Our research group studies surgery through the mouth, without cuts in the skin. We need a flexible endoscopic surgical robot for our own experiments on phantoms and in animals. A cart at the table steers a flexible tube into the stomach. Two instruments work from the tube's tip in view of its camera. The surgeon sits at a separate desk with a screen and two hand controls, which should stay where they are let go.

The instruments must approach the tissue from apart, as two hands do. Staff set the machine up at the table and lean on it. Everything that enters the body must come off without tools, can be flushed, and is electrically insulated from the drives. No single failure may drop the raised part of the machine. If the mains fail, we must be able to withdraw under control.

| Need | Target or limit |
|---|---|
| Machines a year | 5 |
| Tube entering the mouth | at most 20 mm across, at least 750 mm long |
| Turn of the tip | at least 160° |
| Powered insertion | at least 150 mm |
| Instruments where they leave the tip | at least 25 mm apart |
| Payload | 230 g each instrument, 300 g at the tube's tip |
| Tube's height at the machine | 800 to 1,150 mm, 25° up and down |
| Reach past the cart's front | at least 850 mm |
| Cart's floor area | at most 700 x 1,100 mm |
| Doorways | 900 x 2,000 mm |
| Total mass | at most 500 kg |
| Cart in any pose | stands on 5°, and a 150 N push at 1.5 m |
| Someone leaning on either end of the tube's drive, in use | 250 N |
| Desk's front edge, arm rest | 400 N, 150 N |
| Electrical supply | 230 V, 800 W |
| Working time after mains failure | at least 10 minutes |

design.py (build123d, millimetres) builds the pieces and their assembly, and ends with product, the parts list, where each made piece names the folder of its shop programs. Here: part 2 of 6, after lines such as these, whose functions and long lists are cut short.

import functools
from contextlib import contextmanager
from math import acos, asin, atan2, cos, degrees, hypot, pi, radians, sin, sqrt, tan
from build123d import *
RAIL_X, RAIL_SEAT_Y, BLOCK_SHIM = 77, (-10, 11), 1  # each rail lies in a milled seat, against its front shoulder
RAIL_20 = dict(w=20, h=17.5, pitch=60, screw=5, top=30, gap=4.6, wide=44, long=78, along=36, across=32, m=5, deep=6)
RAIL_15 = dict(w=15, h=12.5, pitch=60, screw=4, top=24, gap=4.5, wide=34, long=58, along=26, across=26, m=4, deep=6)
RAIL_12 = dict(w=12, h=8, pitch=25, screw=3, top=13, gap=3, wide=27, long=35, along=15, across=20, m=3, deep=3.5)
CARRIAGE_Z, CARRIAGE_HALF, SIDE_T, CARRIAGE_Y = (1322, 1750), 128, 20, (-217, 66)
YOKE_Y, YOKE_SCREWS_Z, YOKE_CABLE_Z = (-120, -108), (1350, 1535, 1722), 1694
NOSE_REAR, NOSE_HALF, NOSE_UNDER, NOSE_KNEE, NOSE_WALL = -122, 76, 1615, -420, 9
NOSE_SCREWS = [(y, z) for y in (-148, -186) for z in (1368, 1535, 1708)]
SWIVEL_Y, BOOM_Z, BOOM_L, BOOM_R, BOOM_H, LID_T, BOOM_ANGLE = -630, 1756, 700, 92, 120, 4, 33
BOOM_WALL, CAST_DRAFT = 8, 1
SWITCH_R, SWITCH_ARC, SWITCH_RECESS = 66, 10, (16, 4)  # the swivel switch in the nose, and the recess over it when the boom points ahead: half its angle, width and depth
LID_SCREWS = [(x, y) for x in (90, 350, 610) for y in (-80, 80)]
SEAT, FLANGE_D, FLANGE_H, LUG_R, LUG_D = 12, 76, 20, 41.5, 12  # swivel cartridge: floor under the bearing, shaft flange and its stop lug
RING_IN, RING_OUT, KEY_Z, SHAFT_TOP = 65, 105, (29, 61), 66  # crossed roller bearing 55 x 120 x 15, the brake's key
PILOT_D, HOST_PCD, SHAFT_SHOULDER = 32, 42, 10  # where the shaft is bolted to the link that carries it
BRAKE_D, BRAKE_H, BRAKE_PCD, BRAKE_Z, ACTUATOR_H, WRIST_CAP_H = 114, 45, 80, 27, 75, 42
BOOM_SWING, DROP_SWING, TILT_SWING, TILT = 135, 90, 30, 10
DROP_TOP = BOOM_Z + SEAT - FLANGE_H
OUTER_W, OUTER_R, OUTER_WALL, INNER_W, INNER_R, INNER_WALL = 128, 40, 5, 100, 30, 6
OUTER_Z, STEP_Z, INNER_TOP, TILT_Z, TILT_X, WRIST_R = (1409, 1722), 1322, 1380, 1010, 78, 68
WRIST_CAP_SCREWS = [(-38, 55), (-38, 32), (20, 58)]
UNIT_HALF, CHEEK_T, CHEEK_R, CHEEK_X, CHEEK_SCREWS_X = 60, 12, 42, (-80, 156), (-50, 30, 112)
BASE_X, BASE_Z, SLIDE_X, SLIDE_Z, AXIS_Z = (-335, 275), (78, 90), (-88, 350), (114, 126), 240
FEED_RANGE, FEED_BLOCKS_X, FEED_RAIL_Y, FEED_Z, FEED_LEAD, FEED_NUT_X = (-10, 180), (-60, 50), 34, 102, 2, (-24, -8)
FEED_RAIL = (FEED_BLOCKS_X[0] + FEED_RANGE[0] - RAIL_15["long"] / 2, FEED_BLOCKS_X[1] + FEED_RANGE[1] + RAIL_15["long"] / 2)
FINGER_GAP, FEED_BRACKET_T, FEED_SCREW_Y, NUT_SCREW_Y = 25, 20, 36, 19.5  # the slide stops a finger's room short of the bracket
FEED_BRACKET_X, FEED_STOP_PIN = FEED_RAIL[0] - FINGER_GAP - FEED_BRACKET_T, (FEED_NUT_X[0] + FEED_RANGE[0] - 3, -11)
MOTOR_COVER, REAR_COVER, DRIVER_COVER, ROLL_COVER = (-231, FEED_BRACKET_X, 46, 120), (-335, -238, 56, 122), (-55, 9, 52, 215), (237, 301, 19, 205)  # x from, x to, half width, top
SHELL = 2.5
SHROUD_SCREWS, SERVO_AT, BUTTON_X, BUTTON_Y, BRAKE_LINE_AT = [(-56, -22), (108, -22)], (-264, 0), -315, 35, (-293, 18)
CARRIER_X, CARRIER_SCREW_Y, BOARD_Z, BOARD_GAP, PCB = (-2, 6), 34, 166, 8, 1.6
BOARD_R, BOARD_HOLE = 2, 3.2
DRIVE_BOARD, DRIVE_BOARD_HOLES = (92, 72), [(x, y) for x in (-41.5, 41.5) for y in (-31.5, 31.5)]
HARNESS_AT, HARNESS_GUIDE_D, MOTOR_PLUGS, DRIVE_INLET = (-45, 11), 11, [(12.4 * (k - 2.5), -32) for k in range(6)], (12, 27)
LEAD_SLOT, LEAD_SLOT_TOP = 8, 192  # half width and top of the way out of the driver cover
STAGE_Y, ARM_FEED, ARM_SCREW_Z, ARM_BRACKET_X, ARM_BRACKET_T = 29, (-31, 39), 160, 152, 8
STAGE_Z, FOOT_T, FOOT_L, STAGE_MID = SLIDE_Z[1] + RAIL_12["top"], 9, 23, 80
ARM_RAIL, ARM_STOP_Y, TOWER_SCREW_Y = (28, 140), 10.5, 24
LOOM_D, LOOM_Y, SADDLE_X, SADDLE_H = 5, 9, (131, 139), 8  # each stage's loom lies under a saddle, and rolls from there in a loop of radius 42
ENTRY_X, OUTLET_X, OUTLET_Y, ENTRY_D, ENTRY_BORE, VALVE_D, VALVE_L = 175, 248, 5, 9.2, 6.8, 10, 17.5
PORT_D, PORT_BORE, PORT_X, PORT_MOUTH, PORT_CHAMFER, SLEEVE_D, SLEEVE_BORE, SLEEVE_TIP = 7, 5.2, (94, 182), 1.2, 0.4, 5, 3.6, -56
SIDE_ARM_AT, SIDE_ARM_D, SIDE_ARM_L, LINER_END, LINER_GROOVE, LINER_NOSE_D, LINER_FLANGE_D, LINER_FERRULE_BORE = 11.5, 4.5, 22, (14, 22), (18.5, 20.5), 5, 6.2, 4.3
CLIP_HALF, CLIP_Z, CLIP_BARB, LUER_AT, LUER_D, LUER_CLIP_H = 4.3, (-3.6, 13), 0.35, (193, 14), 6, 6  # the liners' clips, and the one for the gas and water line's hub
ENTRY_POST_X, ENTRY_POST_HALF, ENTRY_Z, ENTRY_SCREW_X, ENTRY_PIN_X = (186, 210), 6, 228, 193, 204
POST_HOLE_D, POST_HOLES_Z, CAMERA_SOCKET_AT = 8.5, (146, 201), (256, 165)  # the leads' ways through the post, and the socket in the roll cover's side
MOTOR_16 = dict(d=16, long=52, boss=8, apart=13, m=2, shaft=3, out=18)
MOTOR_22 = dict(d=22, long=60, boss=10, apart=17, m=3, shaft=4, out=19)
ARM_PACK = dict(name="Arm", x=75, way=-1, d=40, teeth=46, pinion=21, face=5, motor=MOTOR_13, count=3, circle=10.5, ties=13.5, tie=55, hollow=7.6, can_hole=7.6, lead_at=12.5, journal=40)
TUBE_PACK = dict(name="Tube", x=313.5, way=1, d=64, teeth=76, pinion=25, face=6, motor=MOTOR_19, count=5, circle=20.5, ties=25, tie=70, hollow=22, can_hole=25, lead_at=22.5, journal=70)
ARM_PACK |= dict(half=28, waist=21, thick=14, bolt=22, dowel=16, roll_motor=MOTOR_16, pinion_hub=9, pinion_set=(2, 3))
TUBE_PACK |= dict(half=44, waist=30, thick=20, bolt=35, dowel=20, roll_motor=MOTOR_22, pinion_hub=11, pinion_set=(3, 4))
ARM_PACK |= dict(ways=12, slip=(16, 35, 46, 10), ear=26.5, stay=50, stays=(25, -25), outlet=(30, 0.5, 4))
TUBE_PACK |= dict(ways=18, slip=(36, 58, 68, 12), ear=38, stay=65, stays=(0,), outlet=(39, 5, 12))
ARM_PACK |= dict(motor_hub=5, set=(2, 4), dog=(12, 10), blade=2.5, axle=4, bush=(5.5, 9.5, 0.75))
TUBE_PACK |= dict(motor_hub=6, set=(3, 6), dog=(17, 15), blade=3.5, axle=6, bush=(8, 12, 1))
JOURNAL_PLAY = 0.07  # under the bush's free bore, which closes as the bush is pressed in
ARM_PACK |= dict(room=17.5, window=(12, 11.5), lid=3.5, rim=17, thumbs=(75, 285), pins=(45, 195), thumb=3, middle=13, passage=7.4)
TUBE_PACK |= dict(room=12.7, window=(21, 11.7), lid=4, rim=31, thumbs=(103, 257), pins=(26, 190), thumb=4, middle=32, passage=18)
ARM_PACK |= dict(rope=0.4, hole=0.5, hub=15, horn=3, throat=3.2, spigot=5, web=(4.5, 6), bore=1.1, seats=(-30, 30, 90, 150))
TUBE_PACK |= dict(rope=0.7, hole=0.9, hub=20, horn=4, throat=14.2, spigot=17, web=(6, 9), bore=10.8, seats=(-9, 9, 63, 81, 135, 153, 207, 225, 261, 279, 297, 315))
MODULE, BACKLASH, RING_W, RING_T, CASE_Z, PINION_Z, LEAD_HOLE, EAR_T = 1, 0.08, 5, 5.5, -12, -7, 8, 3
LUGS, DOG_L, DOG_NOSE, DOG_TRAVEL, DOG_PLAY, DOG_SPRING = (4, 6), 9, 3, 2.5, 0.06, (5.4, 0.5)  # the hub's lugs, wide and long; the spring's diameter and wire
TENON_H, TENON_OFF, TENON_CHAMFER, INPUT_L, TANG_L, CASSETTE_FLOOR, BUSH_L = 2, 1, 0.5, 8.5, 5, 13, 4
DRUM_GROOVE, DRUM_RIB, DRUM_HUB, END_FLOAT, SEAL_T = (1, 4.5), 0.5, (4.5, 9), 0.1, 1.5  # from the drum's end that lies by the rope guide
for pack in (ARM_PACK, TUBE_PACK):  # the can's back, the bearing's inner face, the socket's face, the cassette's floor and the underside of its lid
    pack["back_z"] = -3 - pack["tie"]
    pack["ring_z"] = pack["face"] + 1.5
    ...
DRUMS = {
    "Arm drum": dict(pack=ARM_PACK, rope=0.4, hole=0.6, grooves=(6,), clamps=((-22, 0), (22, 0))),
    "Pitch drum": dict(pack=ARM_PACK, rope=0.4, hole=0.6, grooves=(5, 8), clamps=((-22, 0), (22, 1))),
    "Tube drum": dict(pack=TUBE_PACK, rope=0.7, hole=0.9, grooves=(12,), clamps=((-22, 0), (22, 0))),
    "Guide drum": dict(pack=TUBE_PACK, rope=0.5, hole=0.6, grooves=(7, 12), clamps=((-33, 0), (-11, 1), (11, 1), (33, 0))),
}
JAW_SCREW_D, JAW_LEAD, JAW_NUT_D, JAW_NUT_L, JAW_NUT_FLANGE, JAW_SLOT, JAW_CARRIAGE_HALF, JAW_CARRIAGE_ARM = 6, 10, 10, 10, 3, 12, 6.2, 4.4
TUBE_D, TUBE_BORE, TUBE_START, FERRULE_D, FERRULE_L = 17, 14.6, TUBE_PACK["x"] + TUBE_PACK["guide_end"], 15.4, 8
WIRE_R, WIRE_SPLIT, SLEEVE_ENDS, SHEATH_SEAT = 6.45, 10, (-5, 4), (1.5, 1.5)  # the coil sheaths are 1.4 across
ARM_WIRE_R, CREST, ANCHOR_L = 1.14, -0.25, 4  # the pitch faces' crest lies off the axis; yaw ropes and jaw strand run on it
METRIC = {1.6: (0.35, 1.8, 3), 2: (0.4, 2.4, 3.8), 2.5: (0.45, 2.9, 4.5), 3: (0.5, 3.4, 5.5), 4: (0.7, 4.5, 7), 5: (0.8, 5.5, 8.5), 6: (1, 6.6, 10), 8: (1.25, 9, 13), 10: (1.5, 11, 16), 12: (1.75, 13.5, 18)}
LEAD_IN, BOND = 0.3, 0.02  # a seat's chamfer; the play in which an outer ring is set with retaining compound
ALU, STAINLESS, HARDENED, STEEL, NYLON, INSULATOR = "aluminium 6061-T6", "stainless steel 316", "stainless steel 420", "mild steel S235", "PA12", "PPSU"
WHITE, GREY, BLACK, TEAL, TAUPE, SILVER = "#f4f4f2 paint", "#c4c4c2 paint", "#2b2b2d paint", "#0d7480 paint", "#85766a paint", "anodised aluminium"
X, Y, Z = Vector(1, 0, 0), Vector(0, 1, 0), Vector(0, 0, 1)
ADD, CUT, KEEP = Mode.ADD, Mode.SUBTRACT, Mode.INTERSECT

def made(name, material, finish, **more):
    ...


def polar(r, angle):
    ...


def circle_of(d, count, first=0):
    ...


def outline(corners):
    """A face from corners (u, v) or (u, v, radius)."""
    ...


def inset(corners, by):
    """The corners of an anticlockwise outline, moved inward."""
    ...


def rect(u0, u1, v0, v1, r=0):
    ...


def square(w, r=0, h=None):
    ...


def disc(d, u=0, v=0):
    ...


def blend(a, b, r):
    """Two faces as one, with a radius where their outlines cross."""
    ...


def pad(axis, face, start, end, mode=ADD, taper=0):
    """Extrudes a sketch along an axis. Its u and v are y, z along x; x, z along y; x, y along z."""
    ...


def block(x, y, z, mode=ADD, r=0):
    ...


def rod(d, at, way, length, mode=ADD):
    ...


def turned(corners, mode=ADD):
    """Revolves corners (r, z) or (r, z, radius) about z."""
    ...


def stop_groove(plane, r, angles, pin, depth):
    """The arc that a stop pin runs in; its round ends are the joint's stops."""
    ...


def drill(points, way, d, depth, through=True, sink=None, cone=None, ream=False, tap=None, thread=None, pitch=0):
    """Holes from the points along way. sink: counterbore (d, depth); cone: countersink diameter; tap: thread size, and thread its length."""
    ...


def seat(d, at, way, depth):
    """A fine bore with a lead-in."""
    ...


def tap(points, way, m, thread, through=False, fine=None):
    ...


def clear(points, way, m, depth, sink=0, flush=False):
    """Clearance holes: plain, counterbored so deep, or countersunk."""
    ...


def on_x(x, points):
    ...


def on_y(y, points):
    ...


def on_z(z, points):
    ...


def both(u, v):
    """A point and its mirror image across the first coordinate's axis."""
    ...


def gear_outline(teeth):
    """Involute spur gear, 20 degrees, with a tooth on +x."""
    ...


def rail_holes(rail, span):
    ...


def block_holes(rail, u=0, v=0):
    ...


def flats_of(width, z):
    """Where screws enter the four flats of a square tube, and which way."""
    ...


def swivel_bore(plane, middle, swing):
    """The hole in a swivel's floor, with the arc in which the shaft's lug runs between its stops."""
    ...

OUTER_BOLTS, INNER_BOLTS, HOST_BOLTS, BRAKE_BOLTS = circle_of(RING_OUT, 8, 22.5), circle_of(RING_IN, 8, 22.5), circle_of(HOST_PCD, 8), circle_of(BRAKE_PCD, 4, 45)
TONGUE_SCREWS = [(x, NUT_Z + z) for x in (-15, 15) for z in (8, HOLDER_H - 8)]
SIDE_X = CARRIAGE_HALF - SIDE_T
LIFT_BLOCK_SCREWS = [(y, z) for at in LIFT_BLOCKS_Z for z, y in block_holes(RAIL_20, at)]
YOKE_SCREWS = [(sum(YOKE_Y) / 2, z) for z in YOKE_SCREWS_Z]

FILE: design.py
@made("Block shim", "stainless steel 304", "steel")
def make_block_shim():  # picked in steps of 0.05, so that the side plates meet the four blocks without strain
    with BuildPart() as part:
        pad("z", square(50, 3, RAIL_20["wide"] - 2) - [disc(METRIC[RAIL_20["m"]][1], *p) for p in block_holes(RAIL_20)], 0, BLOCK_SHIM)
    return part.part


@made("Yoke", ALU, GREY)
def make_yoke():
    with BuildPart() as part:
        pad("y", rect(-SIDE_X, SIDE_X, *CARRIAGE_Z) - disc(24, 0, YOKE_CABLE_Z) - rect(-70, 70, 1375, 1590, 25), *YOKE_Y)
        clear(on_y(YOKE_Y[0], TONGUE_SCREWS), Y, 6, YOKE_Y[1] - YOKE_Y[0])
        for s in (-1, 1):
            tap(on_x(s * SIDE_X, YOKE_SCREWS), -s * X, 6, 14)
    return part.part


def side_plate(s):
    (front, back), (low, high) = CARRIAGE_Y, CARRIAGE_Z
    shape = [(front, low, 4), (back, low, 25), (back, 1412, 20), (-87, 1412, 35), (-87, 1590, 60), (back, 1625, 25), (back, high, 10), (front, high, 4)]
    with BuildPart() as part:
        pad("x", outline(shape), s * SIDE_X, s * CARRIAGE_HALF)
        for points, m, sink in ((LIFT_BLOCK_SCREWS, 5, 10), (YOKE_SCREWS, 6, 7), (NOSE_SCREWS, 8, 9)):
            clear(on_x(s * CARRIAGE_HALF, points), -s * X, m, SIDE_T, sink)
    return part.part


@made("Right side plate", ALU, GREY)
def make_right_side_plate():
    return side_plate(1)


@made("Left side plate", ALU, GREY)
def make_left_side_plate():
    return side_plate(-1)


def nose_form(wall=0, rear=0, stock=0):
    """The nose less wall all round, drawn on to the rear. It parts at x = 0, and its top, underside and rear lean in from there."""
    (low, high), half, front = CARRIAGE_Z, SIDE_X + stock - (wall and wall + 5), CARRIAGE_Y[0] + wall
    neck, back, top = NOSE_HALF - wall, NOSE_REAR + rear + wall, high - (wall and 5)
    flank = [(half, 0), (half, front + stock / 3, wall and 3), (neck, front - (0 if wall else 10), 14 if wall else 32), (neck, SWIVEL_Y - neck, neck)]
    view = inset([(back, low), (back, top), (-760, top), (-760, NOSE_UNDER), (NOSE_KNEE, NOSE_UNDER, 70), (CARRIAGE_Y[0], low, 25)], wall)
    with BuildPart() as part:
        pad("x", outline(view), 0, 130, taper=CAST_DRAFT)
        mirror(about=Plane.YZ)
        pad("z", outline(flank + [(-c[0], *c[1:]) for c in flank[::-1]]), low - 1, high + 1, KEEP)
    return part.part


@made("Nose", "aluminium A356", GREY)
def make_nose():
    with BuildPart() as part:
        add(nose_form())
        add(nose_form(NOSE_WALL, rear=1), mode=CUT)
        rod(104, (0, SWIVEL_Y, DROP_TOP), Z, 5, CUT)  # the swivel shaft's seat and pilot
        seat(PILOT_D, (0, SWIVEL_Y, DROP_TOP), -Z, 14)
        tap([(x, SWIVEL_Y + y, DROP_TOP) for x, y in HOST_BOLTS], -Z, 6, 14, True)
        tap([(0, SWIVEL_Y + SWITCH_R, CARRIAGE_Z[1])], -Z, 8, NOSE_WALL + 6, True, fine=1)  # for the swivel switch
        for s in (-1, 1):
            tap(on_x(s * SIDE_X, NOSE_SCREWS), -s * X, 8, NOSE_WALL + 5, True)
    return part.part


# ---------------------------------------------------------------- swivel cartridge, three alike; z = 0 is the bearing's seat
def swivel_section(collar):
    """The shaft as turned; its flange has the radius collar until the lug is milled from it."""
    flange = [(collar, -FLANGE_H), (collar, -1), (FLANGE_D / 2 - 0.5, -1), (FLANGE_D / 2 - 0.5, 0)]
    pilot = [(PILOT_D / 2 - 0.5, -FLANGE_H - 6), (PILOT_D / 2 - 0.01, -FLANGE_H - 5.5), (PILOT_D / 2 - 0.01, -FLANGE_H)]
    return [(8, -FLANGE_H - 6), *pilot, *flange, (27.5, 0), (27.5, SHAFT_SHOULDER - 1), (26.5, SHAFT_SHOULDER), (14, SHAFT_SHOULDER), (14, SHAFT_TOP - 1), (13, SHAFT_TOP), (8, SHAFT_TOP)]


@made("Swivel shaft", "steel C45", "blackened steel")
def make_swivel_shaft():
    with BuildPart() as part:
        turned(swivel_section(FLANGE_D / 2))
        pad("z", blend(disc(FLANGE_D), disc(LUG_D, LUG_R), 3.2) - disc(PILOT_D), -FLANGE_H, -1)
        pad("x", rect(-4, 4, *KEY_Z, 4), 10, 15, CUT)  # keyway for a DIN 6885 key 8 x 7
        clear(on_z(-FLANGE_H, INNER_BOLTS), Z, 5, FLANGE_H, 6)
        clear(on_z(SHAFT_SHOULDER, HOST_BOLTS), -Z, 6, SHAFT_SHOULDER + FLANGE_H)
    return part.part


@made("Brake plate", ALU, "aluminium")
def make_brake_plate():
    with BuildPart() as part:
        turned([(19, 17), (44, 17), (44, 15), (59.5, 15), (59.5, BRAKE_Z - 0.5), (59, BRAKE_Z), (19, BRAKE_Z)])
        clear(on_z(BRAKE_Z, OUTER_BOLTS), -Z, 5, 12, 6)
        tap(on_z(BRAKE_Z, BRAKE_BOLTS), -Z, 6, 10, True)
    return part.part


# ---------------------------------------------------------------- boom and drop tube
def boom_form(stock=0):
    """The boom's outside, and its room: an open trough with ribs, lid bosses and a pad for each bearing."""
    top, lean = BOOM_H + stock, tan(radians(CAST_DRAFT))
    stadium = lambda r: rect(-r, BOOM_L + r, -r, r, r)
    with BuildPart() as room:
        pad("z", stadium(BOOM_R - BOOM_WALL + stock * lean), top, BOOM_WALL, taper=CAST_DRAFT)
        for x, y in LID_SCREWS:
            pad("z", disc(19, x, y * 1.01), 0, top + 1, CUT, CAST_DRAFT)
        for x in (220, BOOM_L - 220):
            pad("z", rect(x - 4, x + 4, -BOOM_R, BOOM_R), 0, 50, CUT, CAST_DRAFT)
        for x in (0, BOOM_L):
            pad("z", disc(136, x), 0, SEAT + 4, CUT, 3)
        fillet(room.faces().group_by(Axis.Z)[0].edges(), 3)
    with BuildPart() as part:
        pad("z", stadium(BOOM_R + stock * lean), top, -stock, taper=CAST_DRAFT)
    return part.part, room.part


@made("Boom", "aluminium A356", WHITE)
def make_boom():
    outside, room = boom_form()
    with BuildPart() as part:
        add(outside)
        add(room, mode=CUT)
        for x, middle, swing in ((0, 0, BOOM_SWING), (BOOM_L, 180 - BOOM_ANGLE, DROP_SWING)):
            seat(120, (x, 0, SEAT + 4), -Z, 4)  # crossed roller bearing
            swivel_bore(Plane((x, 0, 0)), middle, swing)
            tap([(x + u, v, 0) for u, v in OUTER_BOLTS], Z, 5, SEAT, True)
        tap(on_z(BOOM_H, LID_SCREWS), -Z, 4, 10)
        stop_groove(Plane.XY, SWITCH_R, (180 - SWITCH_ARC, 180 + SWITCH_ARC), *SWITCH_RECESS)  # the swivel switch finds no metal here
    return part.part


@made("Boom lid", "aluminium 5052-H32", WHITE)
def make_boom_lid():
    with BuildPart() as part:
        pad("z", rect(-BOOM_R, BOOM_L + BOOM_R, -BOOM_R, BOOM_R, BOOM_R), BOOM_H, BOOM_H + LID_T)
        clear(on_z(BOOM_H + LID_T, LID_SCREWS), -Z, 4, LID_T, flush=True)
    return part.part


OUTER_SPIGOT, INNER_SPIGOT = OUTER_W - 2 * OUTER_WALL - 0.2, INNER_W - 2 * INNER_WALL - 0.2
DROP_JOINTS_Z = dict(top=OUTER_Z[1] - 16, step=OUTER_Z[0] + 16, inner=STEP_Z + 30, wrist=TILT_Z + WRIST_R + 15)  # the rows of radial screws


def spigot_taps(d, z, wall):
    for point, way in flats_of(d, z):
        tap([point], way, 6, wall + 0.2, True)


@made("Drop flange", ALU, GREY)
def make_drop_flange():
    z, r = OUTER_Z[1], OUTER_SPIGOT / 2
    with BuildPart() as part:
        turned([(PILOT_D / 2, DROP_TOP), (85, DROP_TOP), (86, DROP_TOP - 1), (86, DROP_TOP - 12), (76, z), (r, z), (r, z - 29), (r - 1, z - 30), (r - 11, z - 30), (r - 11, DROP_TOP - 14), (PILOT_D / 2, DROP_TOP - 14)])
        tap(on_z(DROP_TOP, HOST_BOLTS), -Z, 6, 14, True)
        spigot_taps(OUTER_SPIGOT, DROP_JOINTS_Z["top"], 11)
    return part.part


def square_tube(width, r, wall, z):
    pad("z", square(width, r) - square(width - 2 * wall, r - wall), *z)


@made("Outer tube", "aluminium 6063-T6", SILVER)
def make_outer_tube():
    with BuildPart() as part:
        square_tube(OUTER_W, OUTER_R, OUTER_WALL, OUTER_Z)
        for point, way in flats_of(OUTER_W, DROP_JOINTS_Z["top"]) + flats_of(OUTER_W, DROP_JOINTS_Z["step"]):
            clear([point], way, 6, OUTER_WALL + 0.2, flush=True)
    return part.part


@made("Step collar", ALU, "#6f6b68 paint")
def make_step_collar():  # a rigid step between the two tubes, since the lift sets the height
    with BuildPart() as part:
        pad("z", square(OUTER_W, OUTER_R), STEP_Z, OUTER_Z[0])
        pad("z", disc(OUTER_SPIGOT), OUTER_Z[0], OUTER_Z[0] + 28)
        pad("z", square(INNER_W + 0.4, INNER_R + 0.2), STEP_Z, INNER_TOP, CUT)
        pad("z", disc(INNER_SPIGOT + 0.2), INNER_TOP, OUTER_Z[0] + 28, CUT)
        spigot_taps(OUTER_SPIGOT, DROP_JOINTS_Z["step"], 15)
        for point, way in flats_of(OUTER_W, DROP_JOINTS_Z["inner"]):
            clear([point], way, 6, 14, flush=True)
    return part.part


@made("Inner tube", "aluminium 6063-T6", SILVER)
def make_inner_tube():
    with BuildPart() as part:
        square_tube(INNER_W, INNER_R, INNER_WALL, (TILT_Z + WRIST_R, INNER_TOP))
        spigot_taps(INNER_W, DROP_JOINTS_Z["inner"], INNER_WALL)
        for point, way in flats_of(INNER_W, DROP_JOINTS_Z["wrist"]):
            clear([point], way, 6, INNER_WALL + 0.2, flush=True)
    return part.part


def wrist_outline():  # the tilt cartridge's barrel, on a neck under the tube
    lean = 152  # 40 degrees past where the neck's underside leaves the barrel, clockwise from x
    x, z = polar(WRIST_R, 360 - lean + 40)
    foot = (-INNER_W / 2, z + (TILT_X + x + INNER_W / 2) * x / z)
    corners = [(TILT_X, WRIST_R), (-INNER_W / 2, WRIST_R), foot, (TILT_X + x, z)]
    return Face(Wire([*(Edge.make_line(a, b) for a, b in zip(corners, corners[1:])), Edge.make_three_point_arc(corners[-1], (TILT_X + WRIST_R, 0), corners[0])]))


WRIST_CABLE_Y = 30


@made("Wrist", ALU, GREY)
def make_wrist():
    half = INNER_W / 2
    with BuildPart() as part:
        pad("y", wrist_outline(), -half, half)
        pad("z", disc(INNER_SPIGOT), WRIST_R, WRIST_R + 26)
        pad("y", disc(122, TILT_X), SEAT + 4 - half, half, CUT)
        seat(120, (TILT_X, SEAT + 4 - half, 0), -Y, 4)  # crossed roller bearing
        swivel_bore(Plane((TILT_X, -half, 0), x_dir=X, z_dir=Y), 0, TILT_SWING)
        pad("y", outline([(-22, 44, 11), (-22, 0, 11), (40, -26), (40, 44)]), 16, half, CUT)
        drill([(0, WRIST_CABLE_Y, WRIST_R + 26)], -Z, 22, 52)
        tap([(TILT_X + u, -half, v) for u, v in OUTER_BOLTS], Y, 5, SEAT, True)
        tap(on_y(half, WRIST_CAP_SCREWS), -Y, 4, 10)
        for point, way in flats_of(INNER_SPIGOT, DROP_JOINTS_Z["wrist"] - TILT_Z):
            if way.Y > -0.5:
                tap([point], way, 6, 14)
    return part.part


@made("Wrist cap", NYLON, GREY)
def make_wrist_cap():  # covers the tilt actuator
    half = INNER_W / 2
    with BuildPart() as part:
        pad("y", wrist_outline(), half, half + WRIST_CAP_H)
        fillet(part.faces().sort_by(Axis.Y)[-1].edges(), 4)
        pad("y", disc(122, TILT_X) + outline([(-22, 44, 11), (-22, 0, 11), (40, -26), (40, 44)]), half, half + WRIST_CAP_H - 3, CUT)
        for point in on_y(half, WRIST_CAP_SCREWS):
            rod(4.5, point, Y, 8, CUT)
            rod(8, Vector(point) + Y * 8, Y, WRIST_CAP_H, CUT)
    return part.part


# ---------------------------------------------------------------- drive unit: cradle and overtube feed
def cheek_outline(less=0):
    """A triangle under the base plate, round about the tilt axis."""
    corners, touches = [(x, BASE_Z[0]) for x in CHEEK_X], []
    for side, (x, z) in zip((1, -1), corners):
        touches.append(degrees(atan2(z, x)) + side * degrees(acos(CHEEK_R / hypot(x, z))))
    r = CHEEK_R - less
    tops = [((r - BASE_Z[0] * sin(radians(a))) / cos(radians(a)), BASE_Z[0]) for a in touches]
    back, front = (polar(r, a) for a in touches)
    return Face(Wire([Edge.make_line(tops[0], back), Edge.make_three_point_arc(back, (0, -r), front), Edge.make_line(front, tops[1]), Edge.make_line(tops[1], tops[0])]))


CHEEK_Y = UNIT_HALF - CHEEK_T / 2
CHEEK_SCREWS = [p for x in CHEEK_SCREWS_X for p in both(x, CHEEK_Y)]
FEED_BRACKET_SCREWS, FEED_STOP_SCREWS = both(FEED_BRACKET_X + 10, FEED_SCREW_Y), both((FEED_RAIL[1] + BASE_X[1]) / 2, FEED_SCREW_Y)
FEED_NUT_SCREWS = both(sum(FEED_NUT_X) / 2, NUT_SCREW_Y)
FEED_BLOCK_SCREWS = [p for x in FEED_BLOCKS_X for s in (-1, 1) for p in block_holes(RAIL_15, x, s * FEED_RAIL_Y)]
CARRIER_SCREWS = both(sum(CARRIER_X) / 2, CARRIER_SCREW_Y)
ARM_BRACKET_SCREWS = both(ARM_BRACKET_X - ARM_BRACKET_T / 2, 13)
ARM_STOPS = [(STAGE_MID + end + s * (RAIL_12["long"] / 2 + 2), ARM_STOP_Y) for s, end in zip((-1, 1), ARM_FEED)]
TOWER_SCREWS = both(TUBE_PACK["x"] + TUBE_PACK["ring_z"] + TUBE_PACK["thick"] / 2, TOWER_SCREW_Y)
ENTRY_POST_SCREWS, SADDLE_SCREW = [(ENTRY_POST_X[0] + 6, 0), (ENTRY_POST_X[1] - 6, 0)], (sum(SADDLE_X) / 2, 0)
SERVO_EARS, SWITCHES_Y = both(SERVO_AT[0], 37), (-BUTTON_Y, 0, BUTTON_Y)
DRIVE_MOTOR, ARM_DRIVE_MOTOR = dict(MOTOR_22, long=80, boss=11, shaft=8), dict(MOTOR_16, long=58, shaft=5)  # the ball screw drives


def cover_screws(cover):
    return both((cover[0] + cover[1]) / 2, cover[2] - 6)


def on_stages(points):
    return [(x, s * (STAGE_Y + y)) for s in (-1, 1) for x, y in points]


@made("Cheek", ALU, TAUPE)
def make_cheek():
    with BuildPart() as part:
        pad("y", cheek_outline(), -CHEEK_T / 2, CHEEK_T / 2)
        seat(PILOT_D, (0, CHEEK_T / 2, 0), -Y, CHEEK_T)
        tap(on_y(CHEEK_T / 2, HOST_BOLTS), -Y, 6, CHEEK_T, True)
        tap([(x, 0, BASE_Z[0]) for x in CHEEK_SCREWS_X], -Z, 5, 12)
    return part.part


@made("Pivot cap", ALU, TAUPE)
def make_pivot_cap():
    with BuildPart() as part:
        turned([(0, -4), (PILOT_D / 2 - 0.6, -4), (PILOT_D / 2 - 0.1, -3.5), (PILOT_D / 2 - 0.1, 0), (40, 0), (40, 4), (39, 5), (0, 5)])
        clear(on_z(5, HOST_BOLTS[::2]), -Z, 6, 5, flush=True)
    return part.part


@made("Tilt shroud", NYLON, BLACK)
def make_tilt_shroud():
    half = UNIT_HALF - CHEEK_T - 0.3
    with BuildPart() as part:
        pad("y", cheek_outline(0.5), -half, half)
        pad("y", cheek_outline(0.5 + SHELL), -half, half, CUT)
        for x, y in SHROUD_SCREWS:
            rod(10, (x, y, BASE_Z[0]), -Z, 40)
        pad("y", cheek_outline(0.5), -half, half, KEEP)
        for x, y in SHROUD_SCREWS:
            rod(2.8, (x, y, BASE_Z[0]), -Z, 13, CUT)
        block((-100, -62), (8, 32), (62, BASE_Z[0]), CUT)  # the feed drive's leads leave here
    return part.part


@made("Base plate", ALU, "#4a423c paint")
def make_base_plate():
    low, top = BASE_Z
    with BuildPart() as part:
        block(BASE_X, (-UNIT_HALF, UNIT_HALF), BASE_Z, r=5)
        block((HARNESS_AT[0] + FEED_RANGE[0] - 8, HARNESS_AT[0] + FEED_RANGE[1] + 8), (HARNESS_AT[1] - 7, HARNESS_AT[1] + 7), BASE_Z, CUT, 7)
        clear(on_z(top, CHEEK_SCREWS), -Z, 5, top - low, 6)
        tap([(x, s * FEED_RAIL_Y, top) for s in (-1, 1) for x in rail_holes(RAIL_15, FEED_RAIL)], -Z, 4, top - low, True)
        tap(on_z(top, FEED_BRACKET_SCREWS + FEED_STOP_SCREWS), -Z, 4, top - low, True)
        tap(on_z(top, SERVO_EARS), -Z, 3, top - low, True)
        drill(on_z(top, SHROUD_SCREWS), -Z, 3.8, top - low, sink=(8, 6))
        drill(on_z(top, cover_screws(MOTOR_COVER) + cover_screws(REAR_COVER)), -Z, 3.8, top - low)
        drill([(*BRAKE_LINE_AT, top)], -Z, 14, top - low)
        drill([(*FEED_STOP_PIN, top)], -Z, 6, top - low, ream=True)
    return part.part


def motor_seat(motor, at, way, across, thick, sink=0):
    """A gear motor's pilot and its two screws, in a plate that it meets at this point."""
    drill([at], way, motor["boss"], thick, ream=True)
    clear([Vector(at) + way * thick + across * s * motor["apart"] / 2 for s in (-1, 1)], -way, motor["m"], thick, sink)


@made("Feed bracket", ALU, GREY)
def make_feed_bracket():
    with BuildPart() as part:
        pad("x", outline([(-46, BASE_Z[1]), (46, BASE_Z[1]), (46, 120, 4), (-46, 120, 4)]), FEED_BRACKET_X, FEED_BRACKET_X + FEED_BRACKET_T)
        motor_seat(DRIVE_MOTOR, (FEED_BRACKET_X, 0, FEED_Z), X, Y, FEED_BRACKET_T, 4)
        clear(on_z(120, FEED_BRACKET_SCREWS), -Z, 4, 30)
    return part.part


@made("Feed stop", ALU, TAUPE)
def make_feed_stop():
    with BuildPart() as part:
        block((FEED_RAIL[1], BASE_X[1]), (-46, 46), (BASE_Z[1], BASE_Z[1] + 16))
        clear(on_z(BASE_Z[1] + 16, FEED_STOP_SCREWS), -Z, 4, 16, flush=True)
    return part.part


@made("Feed nut block", ALU, "aluminium")
def make_feed_nut_block():
    with BuildPart() as part:
        block(FEED_NUT_X, (-25, 25), (BASE_Z[1] + 1, SLIDE_Z[0]))
        drill([(FEED_NUT_X[1], 0, FEED_Z)], -X, 16.2, 16)
        tap([(FEED_NUT_X[1], y, FEED_Z) for y in (-11.5, 11.5)], -X, 3, 8)
        tap(on_z(SLIDE_Z[0], FEED_NUT_SCREWS), -Z, 4, 11)
    return part.part


@made("Slide plate", ALU, TEAL)
def make_slide_plate():
    low, top = SLIDE_Z
    t = top - low
    with BuildPart() as part:
        block(SLIDE_X, (2 - UNIT_HALF, UNIT_HALF - 2), SLIDE_Z, r=5)
        clear(on_z(top, FEED_BLOCK_SCREWS + FEED_NUT_SCREWS), -Z, 4, t, 5)
        clear(on_z(low, CARRIER_SCREWS + ENTRY_POST_SCREWS), Z, 4, t, flush=True)
        clear(on_z(low, TOWER_SCREWS), Z, 5, t, flush=True)
        drill(on_z(low, cover_screws(ROLL_COVER)), Z, 3.8, t, sink=(8, 4))
        tap(on_z(top, on_stages([(x, 0) for x in rail_holes(RAIL_12, ARM_RAIL)] + ARM_BRACKET_SCREWS) + [SADDLE_SCREW]), -Z, 3, t, True)
        drill(on_z(top, on_stages(ARM_STOPS)), -Z, 4, t, ream=True)
        drill([(*HARNESS_AT, top)], -Z, HARNESS_GUIDE_D, t)
    return part.part


@made("Harness guide", ALU, SILVER)
def make_harness_guide():  # carries the harness past the feed screw and through the base plate's slot
    r, top, low = HARNESS_GUIDE_D / 2 - 0.04, SLIDE_Z[1], BASE_Z[0] - 1
    with BuildPart() as part:
        turned([(4, low + 1.5), (4.8, low), (r - 0.3, low), (r, low + 0.3), (r, top), (r + 1, top), (r + 1, top + 2), (4.8, top + 2), (4, top + 0.5)])
    return part.part

def shell_cover(cover, z, open_front=False, bosses=True):
    """A printed hood that stands on z, with a boss for each of its two screws."""
    back, front, half, top = cover
    with BuildPart() as part:
        block((back, front + 10 * open_front), (-half, half), (z, top), r=5)
        fillet(part.faces().sort_by(Axis.Z)[-1].edges(), 3)
        block((back + SHELL, front - SHELL + 10 * open_front), (SHELL - half, half - SHELL), (z, top - SHELL), CUT, 5 - SHELL)
        block((front, front + 20), (-half, half), (z, top), CUT)
        for point in on_z(z, cover_screws(cover)) * bosses:
            rod(9, point, Z, 18)
            rod(2.8, point, Z, 14, CUT)
    return part.part


@made("Motor cover", NYLON, "#a9abab paint")
def make_motor_cover():
    with BuildPart() as part:
        add(shell_cover(MOTOR_COVER, BASE_Z[1], open_front=True))
        block((MOTOR_COVER[0] - 1, MOTOR_COVER[0] + 4), (-5, 5), (BASE_Z[1], FEED_Z + 5), CUT)
    return part.part


@made("Servo cover", NYLON, "#a9abab paint")
def make_servo_cover():
    with BuildPart() as part:
        add(shell_cover(REAR_COVER, BASE_Z[1]))
        block((REAR_COVER[1] - 4, REAR_COVER[1] + 1), (-5, 5), (BASE_Z[1], FEED_Z + 5), CUT)
        for y in SWITCHES_Y:  # 22 mm panel holes for the brake releases and the jog switch
            rod(22.4, (BUTTON_X, y, REAR_COVER[3]), -Z, 5, CUT)
    return part.part


@made("Driver cover", NYLON, TAUPE)
def make_driver_cover():
    _, front, _, top = DRIVER_COVER
    with BuildPart() as part:
        add(shell_cover(DRIVER_COVER, SLIDE_Z[1], bosses=False))
        for point in on_z(top, CARRIER_SCREWS):
            rod(3.4, point, -Z, SHELL, CUT)
        block((front - SHELL, front), (-LEAD_SLOT, LEAD_SLOT), (SLIDE_Z[1], LEAD_SLOT_TOP), CUT)  # the leads leave under an eave
        pad("y", outline([(front, LEAD_SLOT_TOP + 1), (front + 6, LEAD_SLOT_TOP - 1), (front + 6, LEAD_SLOT_TOP + 1), (front, LEAD_SLOT_TOP + 6)]), -LEAD_SLOT - 6, LEAD_SLOT + 6)
    return part.part


@made("Roll cover", NYLON, TAUPE)
def make_roll_cover():
    with BuildPart() as part:
        add(shell_cover(ROLL_COVER, SLIDE_Z[1], open_front=True))
        block((ROLL_COVER[0] - 1, ROLL_COVER[0] + 4), (-5, 5), (SLIDE_Z[1], SLIDE_Z[1] + 9), CUT)
        rod(8.3, on_y(-ROLL_COVER[2], [CAMERA_SOCKET_AT])[0], Y, SHELL, CUT)
    return part.part


@made("Loom saddle", NYLON, TAUPE)
def make_loom_saddle():  # holds the fixed ends of the stages' loops
    top, half = SLIDE_Z[1], LOOM_D / 2 + 0.05
    with BuildPart() as part:
        block(SADDLE_X, (-LOOM_Y - LOOM_D, LOOM_Y + LOOM_D), (top, top + SADDLE_H), r=1)
        for y in (-LOOM_Y, LOOM_Y):
            pad("x", rect(y - half, y + half, top - LOOM_D, top + 2 * half, half), *SADDLE_X, CUT)
        rod(3.4, (*SADDLE_SCREW, top), Z, SADDLE_H, CUT)
    return part.part


BOARD_POSTS = [(x, BOARD_Z + y) for x, y in DRIVE_BOARD_HOLES]


@made("Board carrier", ALU, "aluminium")
def make_board_carrier():
    top = DRIVER_COVER[3] - SHELL
    with BuildPart() as part:
        pad("x", rect(-46, 46, SLIDE_Z[1], top) - rect(-26, 26, SLIDE_Z[1] + 16, top - 16, 8), *CARRIER_X)
        tap(on_z(SLIDE_Z[1], CARRIER_SCREWS), Z, 4, 10)
        tap(on_z(top, CARRIER_SCREWS), -Z, 3, 8)
        tap(on_x(CARRIER_X[0], BOARD_POSTS), X, 3, 8, True)
    return part.part


def bare_board(size, holes):
    with BuildPart() as part:
        pad("z", square(size[0], BOARD_R, size[1]) - [disc(BOARD_HOLE, *p) for p in holes], 0, PCB)
    return part.part


@made("Drive board", "FR4", "green")
def make_drive_board():  # the overtube's six motor channels with their current shunts and encoder inputs
    return bare_board(DRIVE_BOARD, DRIVE_BOARD_HOLES)


@made("Arm board", "FR4", "green")
def make_arm_board():  # the same for an instrument's five smaller motors
    return bare_board(DRIVE_BOARD, DRIVE_BOARD_HOLES)


# ---------------------------------------------------------------- instrument stages and the overtube's tower; uprights and gear cases lie in their pack's coordinates
ARM_NUT_AT = (AXIS_Z - ARM_SCREW_Z, 0)
ARM_NUT_SCREWS = both(ARM_NUT_AT[0], 8)
FOOT_SCREWS_AT = [(AXIS_Z - STAGE_Z - FOOT_T, y, ARM_PACK["x"] - x) for x, y in block_holes(RAIL_12, STAGE_MID)]


def stand_outline(pack, bottom, foot_r=0):
    """Square about the bearing, and narrower below."""
    half, waist = pack["half"], pack["waist"]
    side = [(-half, half, half - pack["bolt"]), (half, half, 6), (2 * half - waist, waist, 6), (bottom, waist, foot_r)]
    return outline(side + [(x, -y, r) for x, y, r in side[::-1]])


def case_bolts(pack):
    return [p for s in (-1, 1) for p in both(s * pack["bolt"], pack["bolt"])]


def case_dowels(pack):
    return both(pack["centres"], pack["dowel"])


def upright(pack, bottom):
    """Seats the roll bearing's outer ring; two dowels place the gear case on it."""
    near, thick, ring_d = pack["ring_z"], pack["thick"], pack["journal"] + 2 * RING_T
    pad("z", stand_outline(pack, AXIS_Z - bottom) - disc(ring_d - 3), near, near + thick)
    seat(ring_d + BOND, (0, 0, near), Z, RING_W)
    clear(on_z(near, case_bolts(pack)), Z, pack["thumb"], thick)
    drill(on_z(near, case_dowels(pack)), Z, 3, 7, False, ream=True)


def gear_case(pack):
    """Shuts the gears in, carries the roll motor, and clamps the bearing's outer ring."""
    top, centres, motor = pack["ring_z"], pack["centres"], pack["roll_motor"]
    bottom = centres + MODULE * pack["pinion"] / 2 + 6
    with BuildPart() as part:
        pad("z", stand_outline(pack, bottom, 4) - disc(pack["d"] + 1), CASE_Z, top)
        pad("z", disc(MODULE * (pack["teeth"] + 3)) + disc(MODULE * (pack["pinion"] + 4), centres), -1, top, CUT)
        pad("z", disc(motor["apart"] + METRIC[motor["m"]][2] + 2.5, centres), PINION_Z, top, CUT)
        motor_seat(motor, (centres, 0, CASE_Z), Z, Y, PINION_Z - CASE_Z)
        tap(on_z(top, case_bolts(pack)), -Z, pack["thumb"], 11)
        drill(on_z(top, case_dowels(pack)), -Z, 3, 7, False, ream=True)
        tap([(*polar(-pack["ear"], a), CASE_Z) for a in pack["stays"]], Z, 3, 7)  # for the slip ring's standoff
        drill([(bottom, 0, PINION_Z / 2)], -X, 3, bottom - centres - motor["apart"] / 2)  # for the key of the pinion's set screw
    return part.part


@made("Arm feed bracket", ALU, TAUPE)
def make_arm_feed_bracket():
    top = ARM_SCREW_Z + 11
    with BuildPart() as part:
        block((ARM_BRACKET_X - ARM_BRACKET_T, ARM_BRACKET_X), (-17, 17), (SLIDE_Z[1], top))
        motor_seat(ARM_DRIVE_MOTOR, (ARM_BRACKET_X, 0, ARM_SCREW_Z), -X, Y, ARM_BRACKET_T)
        clear(on_z(top, ARM_BRACKET_SCREWS), -Z, 3, top - SLIDE_Z[1])
    return part.part


@made("Arm upright", ALU, TEAL)
def make_arm_upright():  # its foot stands on the rail's block
    near, waist, bottom = ARM_PACK["ring_z"], ARM_PACK["waist"], AXIS_Z - STAGE_Z
    far = near + ARM_PACK["thick"]
    with BuildPart() as part:
        upright(ARM_PACK, STAGE_Z)
        block((bottom - FOOT_T, bottom), (-waist, waist), (near - FOOT_L, near))
        clear(FOOT_SCREWS_AT, X, 3, FOOT_T)
        drill([(*ARM_NUT_AT, far)], -Z, 10.2, far - near)
        tap(on_z(far, ARM_NUT_SCREWS), -Z, 2, 6)
    return part.part


@made("Arm motor plate", ALU, TEAL)
def make_arm_motor_plate():
    return gear_case(ARM_PACK)


@made("Tower", ALU, TEAL)
def make_tower():
    with BuildPart() as part:
        upright(TUBE_PACK, SLIDE_Z[1])
        tap([(AXIS_Z - SLIDE_Z[1], y, x - TUBE_PACK["x"]) for x, y in TOWER_SCREWS], -X, 5, 14)
    return part.part


@made("Roll motor plate", ALU, TAUPE)
def make_roll_motor_plate():
    return gear_case(TUBE_PACK)


@made("Entry post", ALU, TAUPE)
def make_entry_post():
    with BuildPart() as part:
        block(ENTRY_POST_X, (-ENTRY_POST_HALF, ENTRY_POST_HALF), (SLIDE_Z[1], ENTRY_Z))
        tap(on_z(SLIDE_Z[1], ENTRY_POST_SCREWS), Z, 4, 10)
        tap([(ENTRY_SCREW_X, 0, ENTRY_Z)], -Z, 4, 13)
        drill([(ENTRY_PIN_X, 0, ENTRY_Z)], -Z, 3, 7, False, ream=True)
        for x, way in zip(ENTRY_POST_X, (X, -X)):  # countersunk, so that no edge bears on the leads
            drill([(x, 0, z) for z in POST_HOLES_Z], way, POST_HOLE_D, (ENTRY_POST_X[1] - ENTRY_POST_X[0]) / 2, cone=POST_HOLE_D + 1.5)
    return part.part


def entry_frames(s, steps=1):
    """Frames along a channel's two arcs, from its liner's ferrule to its outlet."""
    run, shift = OUTLET_X - ENTRY_X - LINER_END[1], STAGE_Y - OUTLET_Y
    r = (run ** 2 + shift ** 2) / (4 * shift)
    frames = [Pos(ENTRY_X + LINER_END[1], s * STAGE_Y, AXIS_Z)]
    for side in [-s] * steps + [s] * steps:
        frames.append(frames[-1] * Pos(0, side * r) * Rot(0, 0, side * degrees(asin(run / 2 / r)) / steps) * Pos(0, -side * r))
    return frames


def hose(frames, section, mode=ADD):
    """Sweeps a section through frames, straight or along an arc from each to the next."""
    edges = []
    for a, b in zip(frames, frames[1:]):
        way = Plane(a).x_dir
        edges.append(Edge.make_line(a.position, b.position) if way.get_angle(Plane(b).x_dir) < 0.01 else Edge.make_tangent_arc(a.position, way, b.position))
    sweep(frames[0] * Plane.YZ.location * section, Wire(edges), mode=mode)


ENTRY_TOP = AXIS_Z + 6


@made("Channel entry", NYLON, TAUPE)
def make_channel_entry():  # leads both liners from the instruments' axes through the slip ring to the overtube's roll axis, and comes off for cleaning
    start, (x, y) = ENTRY_X + LINER_END[1], LUER_AT
    web = [(start, STAGE_Y), ((start + OUTLET_X) / 2, (STAGE_Y + OUTLET_Y) / 2), (OUTLET_X - 1, OUTLET_Y)]
    gap = LUER_D / 2 - CLIP_BARB
    luer_clip = disc(LUER_D + 2.8, x, y) + rect(x, start + 2, y - 2, y + 2) - disc(LUER_D + 0.2, x, y) - outline([(x, y - gap), (x, y + gap), (x - 2, y + gap), (x - 5, y + gap + 1.5), (x - 5, y - gap - 1.5), (x - 2, y - gap)])
    with BuildPart() as part:
        pad("z", outline(web + [(u, -v) for u, v in web[::-1]]), AXIS_Z - 1.5, AXIS_Z + 1.5)
        block(ENTRY_POST_X, (-ENTRY_POST_HALF, ENTRY_POST_HALF), (ENTRY_Z, ENTRY_TOP), r=2)
        pad("z", luer_clip, AXIS_Z - LUER_CLIP_H / 2, AXIS_Z + LUER_CLIP_H / 2)
        for s in (-1, 1):
            mouth = Vector(ENTRY_X, s * STAGE_Y, AXIS_Z)
            hose(entry_frames(s), disc(ENTRY_D))
            rod(VALVE_D + 3, mouth, X, LINER_END[1] + 1)
            hose(entry_frames(s), disc(ENTRY_BORE), CUT)
            rod(ENTRY_BORE, mouth, X, LINER_END[1], CUT)
            rod(VALVE_D, mouth, X, VALVE_L, CUT)
            keyhole = disc(SIDE_ARM_D + 0.2, SIDE_ARM_AT) + rect(-1, SIDE_ARM_AT, 0.3 - SIDE_ARM_D / 2, SIDE_ARM_D / 2 - 0.3)  # the valve's side arm snaps in
            pad("z", Pos(ENTRY_X, s * STAGE_Y) * keyhole, AXIS_Z, AXIS_Z + VALVE_D, CUT)
            block([ENTRY_X + along for along in LINER_GROOVE], [s * STAGE_Y + side * (CLIP_HALF + CLIP_BARB + 0.1) for side in (-1, 1)], (AXIS_Z + CLIP_Z[0], AXIS_Z + VALVE_D), CUT)
        rod(4.5, (ENTRY_SCREW_X, 0, ENTRY_Z), Z, ENTRY_TOP - ENTRY_Z, CUT)
        block((ENTRY_PIN_X - 1.65, ENTRY_POST_X[1] + 4), (-1.65, 1.65), (ENTRY_Z, ENTRY_Z + 5), CUT, 1.65)  # slides forward on to its pin
    return part.part


@made("Liner ferrule", STAINLESS, "stainless steel")
def make_liner_ferrule():  # bonded on the liner's etched end; its nose seals in the valve, and it swivels in its clip as the overtube rolls
    (first, last), (low, high), nose, flange, bore = LINER_END, LINER_GROOVE, LINER_NOSE_D / 2, LINER_FLANGE_D / 2, LINER_FERRULE_BORE / 2
    with BuildPart() as part:
        turned([(bore, first), (nose, first), (nose, VALVE_L), (flange, VALVE_L), (flange, low), (nose, low), (nose, high), (flange, high), (flange, last), (bore, last)])
    return part.part


@made("Liner clip", NYLON, "#303032 plastic")
def make_liner_clip():  # drops through the entry and snaps on to the ferrule's groove: it takes the 13 N of the liner's stretch in the sharpest bend
    (low, top), gap = CLIP_Z, LINER_NOSE_D / 2 - CLIP_BARB
    plate = rect(-CLIP_HALF, CLIP_HALF, low, top - 2, 0.5) + rect(-CLIP_HALF - 2, CLIP_HALF + 2, top - 4, top, 1.5)
    fork = disc(LINER_NOSE_D + 0.2) + rect(-gap, gap, -2, 7, 1.5) + outline([(-gap, 0), (-gap, -2), (-gap - 0.8, low), (gap + 0.8, low), (gap, -2), (gap, 0)])
    with BuildPart() as part:
        pad("x", plate - fork, LINER_GROOVE[0] + 0.15, LINER_GROOVE[1] - 0.15)
    return part.part


@made("Channel port", INSULATOR, "#85766a plastic")
def make_channel_port():  # stands still, and reaches through the instrument's pack
    r, long = PORT_D / 2, PORT_X[1] - PORT_X[0]
    with BuildPart() as part:
        turned([(PORT_BORE / 2, PORT_MOUTH), (r - PORT_CHAMFER, 0), (r, 0), (r, long - PORT_CHAMFER), (r - PORT_CHAMFER, long), (PORT_BORE / 2, long)])
    return part.part


@made("Instrument sleeve", INSULATOR, "#85766a plastic")
def make_instrument_sleeve():  # slides in the port, so that the flexible shaft is never pushed across open air
    with BuildPart() as part:
        pad("z", disc(SLEEVE_D) - disc(SLEEVE_BORE), SLEEVE_TIP, ARM_PACK["guide_end"])
    return part.part


# ---------------------------------------------------------------- motor packs and the cassettes that come off them
def motor_places(pack):
    """Each motor's axis, its x pointing outward. The motors' faces lie at z = -1."""
    return [Rot(0, 0, 360 * k / pack["count"]) * Pos(pack["circle"]) for k in range(pack["count"])]


def drum_places(pack):
    return circle_of(2 * pack["circle"], pack["count"])


def tie_places(pack):
    return circle_of(2 * pack["ties"], pack["count"], 180 / pack["count"])


def rim_places(pack, what):
    return [polar(pack["rim"], a) for a in pack[what]]


def gear_plate(pack):
    """The roll gear is also the motors' plate. The can centres on its rear step; the front one takes the socket and clamps the bearing's inner ring."""
    face, motor, floor = pack["face"], pack["motor"], pack["ring_z"] - 1
    with BuildPart() as part:
        pad("z", gear_outline(pack["teeth"]), 0, face)
        pad("z", disc(pack["d"] - 3.06), -1, 0)
        pad("z", disc(pack["journal"] + 3), face, pack["ring_z"])
        pad("z", disc(pack["journal"] + 0.02), floor, pack["ring_z"], CUT)
        drill([(0, 0, floor)], -Z, pack["hollow"], floor + 1)
        drill(on_z(-1, drum_places(pack)), Z, motor["shaft"] + 0.4, floor + 1, sink=(motor["boss"] + 0.1, 1.5))
        clear([(place * Pos(*p, floor)).position for place in motor_places(pack) for p in both(0, motor["apart"] / 2)], -Z, motor["m"], floor + 1, floor - face + 2)
        clear(on_z(floor, tie_places(pack)), -Z, 3, floor + 1)
    return part.part


def pack_socket(pack):
    """The pack's journal. The dogs turn in it, behind lips that keep them in, and the cassette sits on its two pins, which fit one way only."""
    j, low, shoulder, top = pack["journal"] / 2, pack["ring_z"] - 0.8, pack["ring_z"] + RING_W, pack["socket_z"]
    with BuildPart() as part:
        turned([(0, low), (j - LEAD_IN, low), (j - 0.01, low + LEAD_IN), (j - 0.01, shoulder), (j + 1.5, shoulder), (j + 1.5, top - 0.5), (j + 1, top), (0, top)])
        drill([(0, 0, top)], -Z, pack["passage"], top - low)
        drill(on_z(low, drum_places(pack)), Z, pack["dog"][1] + 0.5, top - low, sink=(pack["dog"][0] + 0.5, top - low - DOG_NOSE + 0.3))
        clear(on_z(top, tie_places(pack)), -Z, 3, top - low, flush=True)
        tap(on_z(top, rim_places(pack, "thumbs")), -Z, pack["thumb"], 13)
        drill(on_z(top, rim_places(pack, "pins")), -Z, 3, 7, False, ream=True)
    return part.part


def pack_can(pack):
    r, back = pack["d"] / 2, -pack["tie"] - 1
    with BuildPart() as part:
        turned([(0, back - 2), (r - 1, back - 2), (r, back - 1), (r, 0), (r - 1.5, 0), (r - 1.5, back), (0, back)])
        clear(on_z(back - 2, tie_places(pack)), Z, 3, 2)
        drill([(0, 0, back - 2)], Z, pack["can_hole"], 2)
        drill([(pack["lead_at"], 0, back - 2)], Z, LEAD_HOLE, 2)
    return part.part


def pinion(pack):
    """Its hub faces the motor."""
    hub, shaft, low, top = pack["pinion_hub"], pack["roll_motor"]["shaft"], PINION_Z + 0.5, pack["face"] + 0.5
    with BuildPart() as part:
        pad("z", gear_outline(pack["pinion"]), -0.5, top)
        pad("z", disc(hub), low, -0.5)
        drill([(0, 0, low)], Z, shaft, top - low, ream=True)
        tap([(hub / 2, 0, PINION_Z / 2)], -X, pack["pinion_set"][0], (hub - shaft) / 2 + 0.8, True)
    return part.part


def motor_hub(pack):
    """The dog slides on its two lugs, and the spring stands between them."""
    d, low, shaft, (wide, long) = pack["dog"][0] - 1, pack["ring_z"], pack["motor"]["shaft"], LUGS
    top = low + pack["motor_hub"]
    with BuildPart() as part:
        pad("z", disc(d), low, top)
        pad("z", disc(d) & square(wide, 0, d + 2), top, top + long)
        drill([(0, 0, low)], Z, shaft, top - low, ream=True)
        drill([(0, 0, top + long)], -Z, DOG_SPRING[0] + 0.4, long, False)
        tap([(d / 2, 0, (low + top) / 2)], -X, pack["set"][0], (d - shaft) / 2 + 0.8, True)
    return part.part


def drive_dog(pack):
    """A cassette that is put on presses it back. Its motor then turns once, and the tenon, which lies off the axis, springs into the disc at one angle only."""
    (flange, nose), face, c = pack["dog"], pack["socket_z"], TENON_CHAMFER
    y0, y1, top = TENON_OFF - pack["blade"] / 2, TENON_OFF + pack["blade"] / 2, face + TENON_H
    with BuildPart() as part:
        pad("x", outline([(y0, face), (y1, face), (y1, top - c), (y1 - c, top), (y0 + c, top), (y0, top - c)]), -nose, nose)
        pad("z", disc(nose), face, top, KEEP)
        pad("z", disc(nose), face - DOG_NOSE, face)
        pad("z", disc(flange) - square(LUGS[0] + DOG_PLAY, 0, flange + 2), face - DOG_L, face - DOG_NOSE)
        drill([(0, 0, face - DOG_L)], Z, DOG_SPRING[0] + 0.4, DOG_L - DOG_NOSE, False)
    return part.part


def input_disc(pack):
    """Caps the drum's tang, down in the cassette's floor: from the tang to the pack's metal are 8.5 mm of air and 9 mm of surface."""
    d, face, blade = pack["dog"][1], pack["socket_z"], pack["blade"]
    with BuildPart() as part:
        pad("z", disc(d), face, face + INPUT_L)
        pad("z", Pos(0, TENON_OFF) * square(d + 2, 0, blade + DOG_PLAY), face, face + TENON_H + 0.2, CUT)
        pad("z", square(pack["axle"] + 0.3, 0.75, blade + 2 * BOND), face + INPUT_L - TANG_L, face + INPUT_L, CUT)
    return part.part


def drum_z(pack, along):
    return pack["drum_end"] - pack["way"] * along


def cassette(pack, bore, rooms):
    """Insulates all that enters the patient from the motors. Each drum's rope screws face a window when the tip is straight; it is also flushed and dried through these."""
    r, low, floor, top, (wide, high) = pack["journal"] / 2 + 1.5, pack["socket_z"], pack["floor_z"], pack["lid_z"], pack["window"]
    with BuildPart() as part:
        pad("z", disc(2 * r), low, top)
        pad("z", disc(pack["middle"]) + [place * room for place, room in zip(motor_places(pack), rooms)], floor, top, CUT)
        for place in motor_places(pack):
            pad("z", place * rect(0, r, -wide / 2, wide / 2), top - high, top, CUT)
        drill([(0, 0, low)], Z, bore, floor - low)
        drill(on_z(low, drum_places(pack)), Z, pack["bush"][0], floor - low, sink=(pack["dog"][1] + 0.5, INPUT_L + 0.5), ream=True)
        tap(on_z(top, tie_places(pack)), -Z, 3, 9.5)
        clear(on_z(top, rim_places(pack, "thumbs")), -Z, pack["thumb"], top - low)
        drill(on_z(low, rim_places(pack, "pins")), Z, 3.1, 4, False)
    return part.part


def pack_cap(pack, middle):
    """The cassette's lid, with the drums' outer bushes."""
    r, low, top = pack["journal"] / 2 + 1.5, pack["lid_z"], pack["lid_z"] + pack["lid"]
    with BuildPart() as part:
        turned([(r, low), (r, top - 0.8), (r - 0.8, top), *middle])
        clear(on_z(top, tie_places(pack)), -Z, 3, pack["lid"], flush=True)
        clear(on_z(top, rim_places(pack, "thumbs")), -Z, pack["thumb"], pack["lid"])
        drill(on_z(top, drum_places(pack)), -Z, pack["bush"][0], pack["lid"], ream=True)
    return part.part


def axle_section(pack, body):
    """A journal at each end of a body (r, z) that lies between the two bushes."""
    j, low, top = (pack["axle"] - JOURNAL_PLAY) / 2, pack["socket_z"] + INPUT_L - TANG_L, pack["lid_z"] + BUSH_L - pack["bush"][2]
    return [(0, low), (j - 0.3, low), (j, low + 0.3), (j, body[0][1]), *body, (j, body[-1][1]), (j, top - 0.3), (j - 0.3, top), (0, top)]


def tang(pack):
    """The two flats that the input disc drives by."""
    for s in (-1, 1):
        block((-pack["axle"], pack["axle"]), (s * pack["blade"] / 2, s * pack["axle"]), (pack["socket_z"], pack["socket_z"] + INPUT_L + 0.3), CUT)


def drum_grooves(name):
    """Each groove's diameter and ends; a rib parts two."""
    diameters, (first, last) = DRUMS[name]["grooves"], DRUM_GROOVE
    wide = (last - first - DRUM_RIB * (len(diameters) - 1)) / len(diameters)
    return [(d, first + k * (wide + DRUM_RIB), first + k * (wide + DRUM_RIB) + wide) for k, d in enumerate(diameters)]


def drum_section(name):
    pack = DRUMS[name]["pack"]
    collar, flange = pack["axle"] / 2 + 0.5, max(DRUMS[name]["grooves"]) / 2 + 3 * pack["rope"]
    steps = [(collar, 0, 0.3)]
    for d, first, last in drum_grooves(name):
        steps += [(flange, steps[-1][2], first), (d / 2, first, last)]
    steps += [(pack["hub"] / 2, *DRUM_HUB), (collar, DRUM_HUB[1], pack["drum_l"])]
    return axle_section(pack, [(u, drum_z(pack, z)) for u, *ends in steps for z in ends][::-pack["way"]])


def drum(name):
    """A pair's ropes wind opposite ways, on the bending drums with a spare turn. Each has its own hole through the hub, where it is drawn to tension and nipped by its own dog-point screw."""
    pack, hole = DRUMS[name]["pack"], DRUMS[name]["hole"]
    r = pack["hub"] / 2
    with BuildPart() as part:
        turned(drum_section(name))
        tang(pack)
        for a, k in DRUMS[name]["clamps"]:
            d, _, wall = drum_grooves(name)[k]
            drill([(*polar((d + hole) / 2 + 0.05, a), drum_z(pack, DRUM_HUB[1]))], Z * pack["way"], hole, DRUM_HUB[1] - wall)
            tap([(*polar(r, a), drum_z(pack, sum(DRUM_HUB) / 2))], -Vector(polar(1, a)), 2, r - d / 2 - 3 * METRIC[2][0])
    return part.part


def rope_guide(pack, circle):
    """Its polished horn turns the ropes from the drums into the bore, and their coil sheaths seat on its web."""
    throat, spigot, horn, bore, way = pack["throat"] / 2, pack["spigot"] / 2, pack["horn"], pack["bore"] / 2, pack["way"]
    mouth, rim, wall = pack["mouth"], throat + horn + 0.3, pack["lid_z"] if way > 0 else pack["floor_z"]
    web, end = mouth + way * pack["web"][0], pack["guide_end"]
    turned([(throat, mouth, horn), (rim, mouth), (rim, wall), (spigot, wall), (spigot, end), (bore, end), (bore, web), (throat, web)])
    seats = [(*polar(circle, a), end) for a in pack["seats"]]
    drill(seats, -Z * way, pack["hole"], abs(end - web))
    return seats


@made("Arm rope guide", STAINLESS, "stainless steel")
def make_arm_rope_guide():
    with BuildPart() as part:
        rope_guide(ARM_PACK, ARM_WIRE_R)
    return part.part


@made("Tube rope guide", STAINLESS, "stainless steel")
def make_tube_rope_guide():
    with BuildPart() as part:
        drill(rope_guide(TUBE_PACK, WIRE_R), -Z, *SHEATH_SEAT, False)
    return part.part


@made("Arm gear plate", "aluminium 7075-T6", TAUPE)
def make_arm_gear_plate():
    return gear_plate(ARM_PACK)


@made("Tube gear plate", "aluminium 7075-T6", TAUPE)
def make_tube_gear_plate():
    return gear_plate(TUBE_PACK)


@made("Arm socket", ALU, SILVER)
def make_arm_socket():
    return pack_socket(ARM_PACK)


@made("Tube socket", ALU, SILVER)
def make_tube_socket():
    return pack_socket(TUBE_PACK)


@made("Arm cassette", INSULATOR, "#f4f4f2 plastic")
def make_arm_cassette():
    slot = rect(-ARM_PACK["circle"], JAW_CARRIAGE_HALF + 0.5, -JAW_SLOT / 2, JAW_SLOT / 2, 2.2)  # keeps the jaws' nut and carriage from turning
    return cassette(ARM_PACK, ARM_PACK["spigot"] + 0.1, [disc(ARM_PACK["hub"] + 1)] * 2 + [slot])


@made("Tube cassette", INSULATOR, "#e8e4dc plastic")
def make_tube_cassette():
    return cassette(TUBE_PACK, 12, [disc(TUBE_PACK["hub"] + 1)] * TUBE_PACK["count"])


TUBE_NOSE, NOSE_R, BOOT_GROOVE = TUBE_PACK["lid_z"] + 22, 11, (20.4, TUBE_PACK["lid_z"] + 12, TUBE_PACK["lid_z"] + 15)


@made("Arm cap", INSULATOR, "#f4f4f2 plastic")
def make_arm_cap():
    return pack_cap(ARM_PACK, [(0, ARM_PACK["lid_z"] + ARM_PACK["lid"]), (0, ARM_PACK["lid_z"])])


@made("Tube cap", INSULATOR, "#f4f4f2 plastic")
def make_tube_cap():
    floor, socket, (d, low, high) = TUBE_PACK["lid_z"], TUBE_D / 2 + 0.05, BOOT_GROOVE
    nose = [(13, floor + TUBE_PACK["lid"]), (13, low), (d / 2, low), (d / 2, high), (NOSE_R, high), (NOSE_R, TUBE_NOSE - 0.8), (NOSE_R - 0.8, TUBE_NOSE)]
    return pack_cap(TUBE_PACK, nose + [(socket + 0.5, TUBE_NOSE), (socket, TUBE_NOSE - 0.5), (socket, floor + LEAD_IN), (socket + LEAD_IN, floor)])


@made("Arm can", ALU, WHITE)
def make_arm_can():
    return pack_can(ARM_PACK)


@made("Tube can", ALU, TAUPE)
def make_tube_can():
    return pack_can(TUBE_PACK)


@made("Arm pinion", "brass C360", "brass")
def make_arm_pinion():
    return pinion(ARM_PACK)


@made("Tube pinion", "stainless steel 303", "steel")
def make_tube_pinion():
    return pinion(TUBE_PACK)


@made("Arm motor hub", "stainless steel 303", "stainless steel")
def make_arm_motor_hub():
    return motor_hub(ARM_PACK)


@made("Tube motor hub", "stainless steel 303", "stainless steel")
def make_tube_motor_hub():
    return motor_hub(TUBE_PACK)
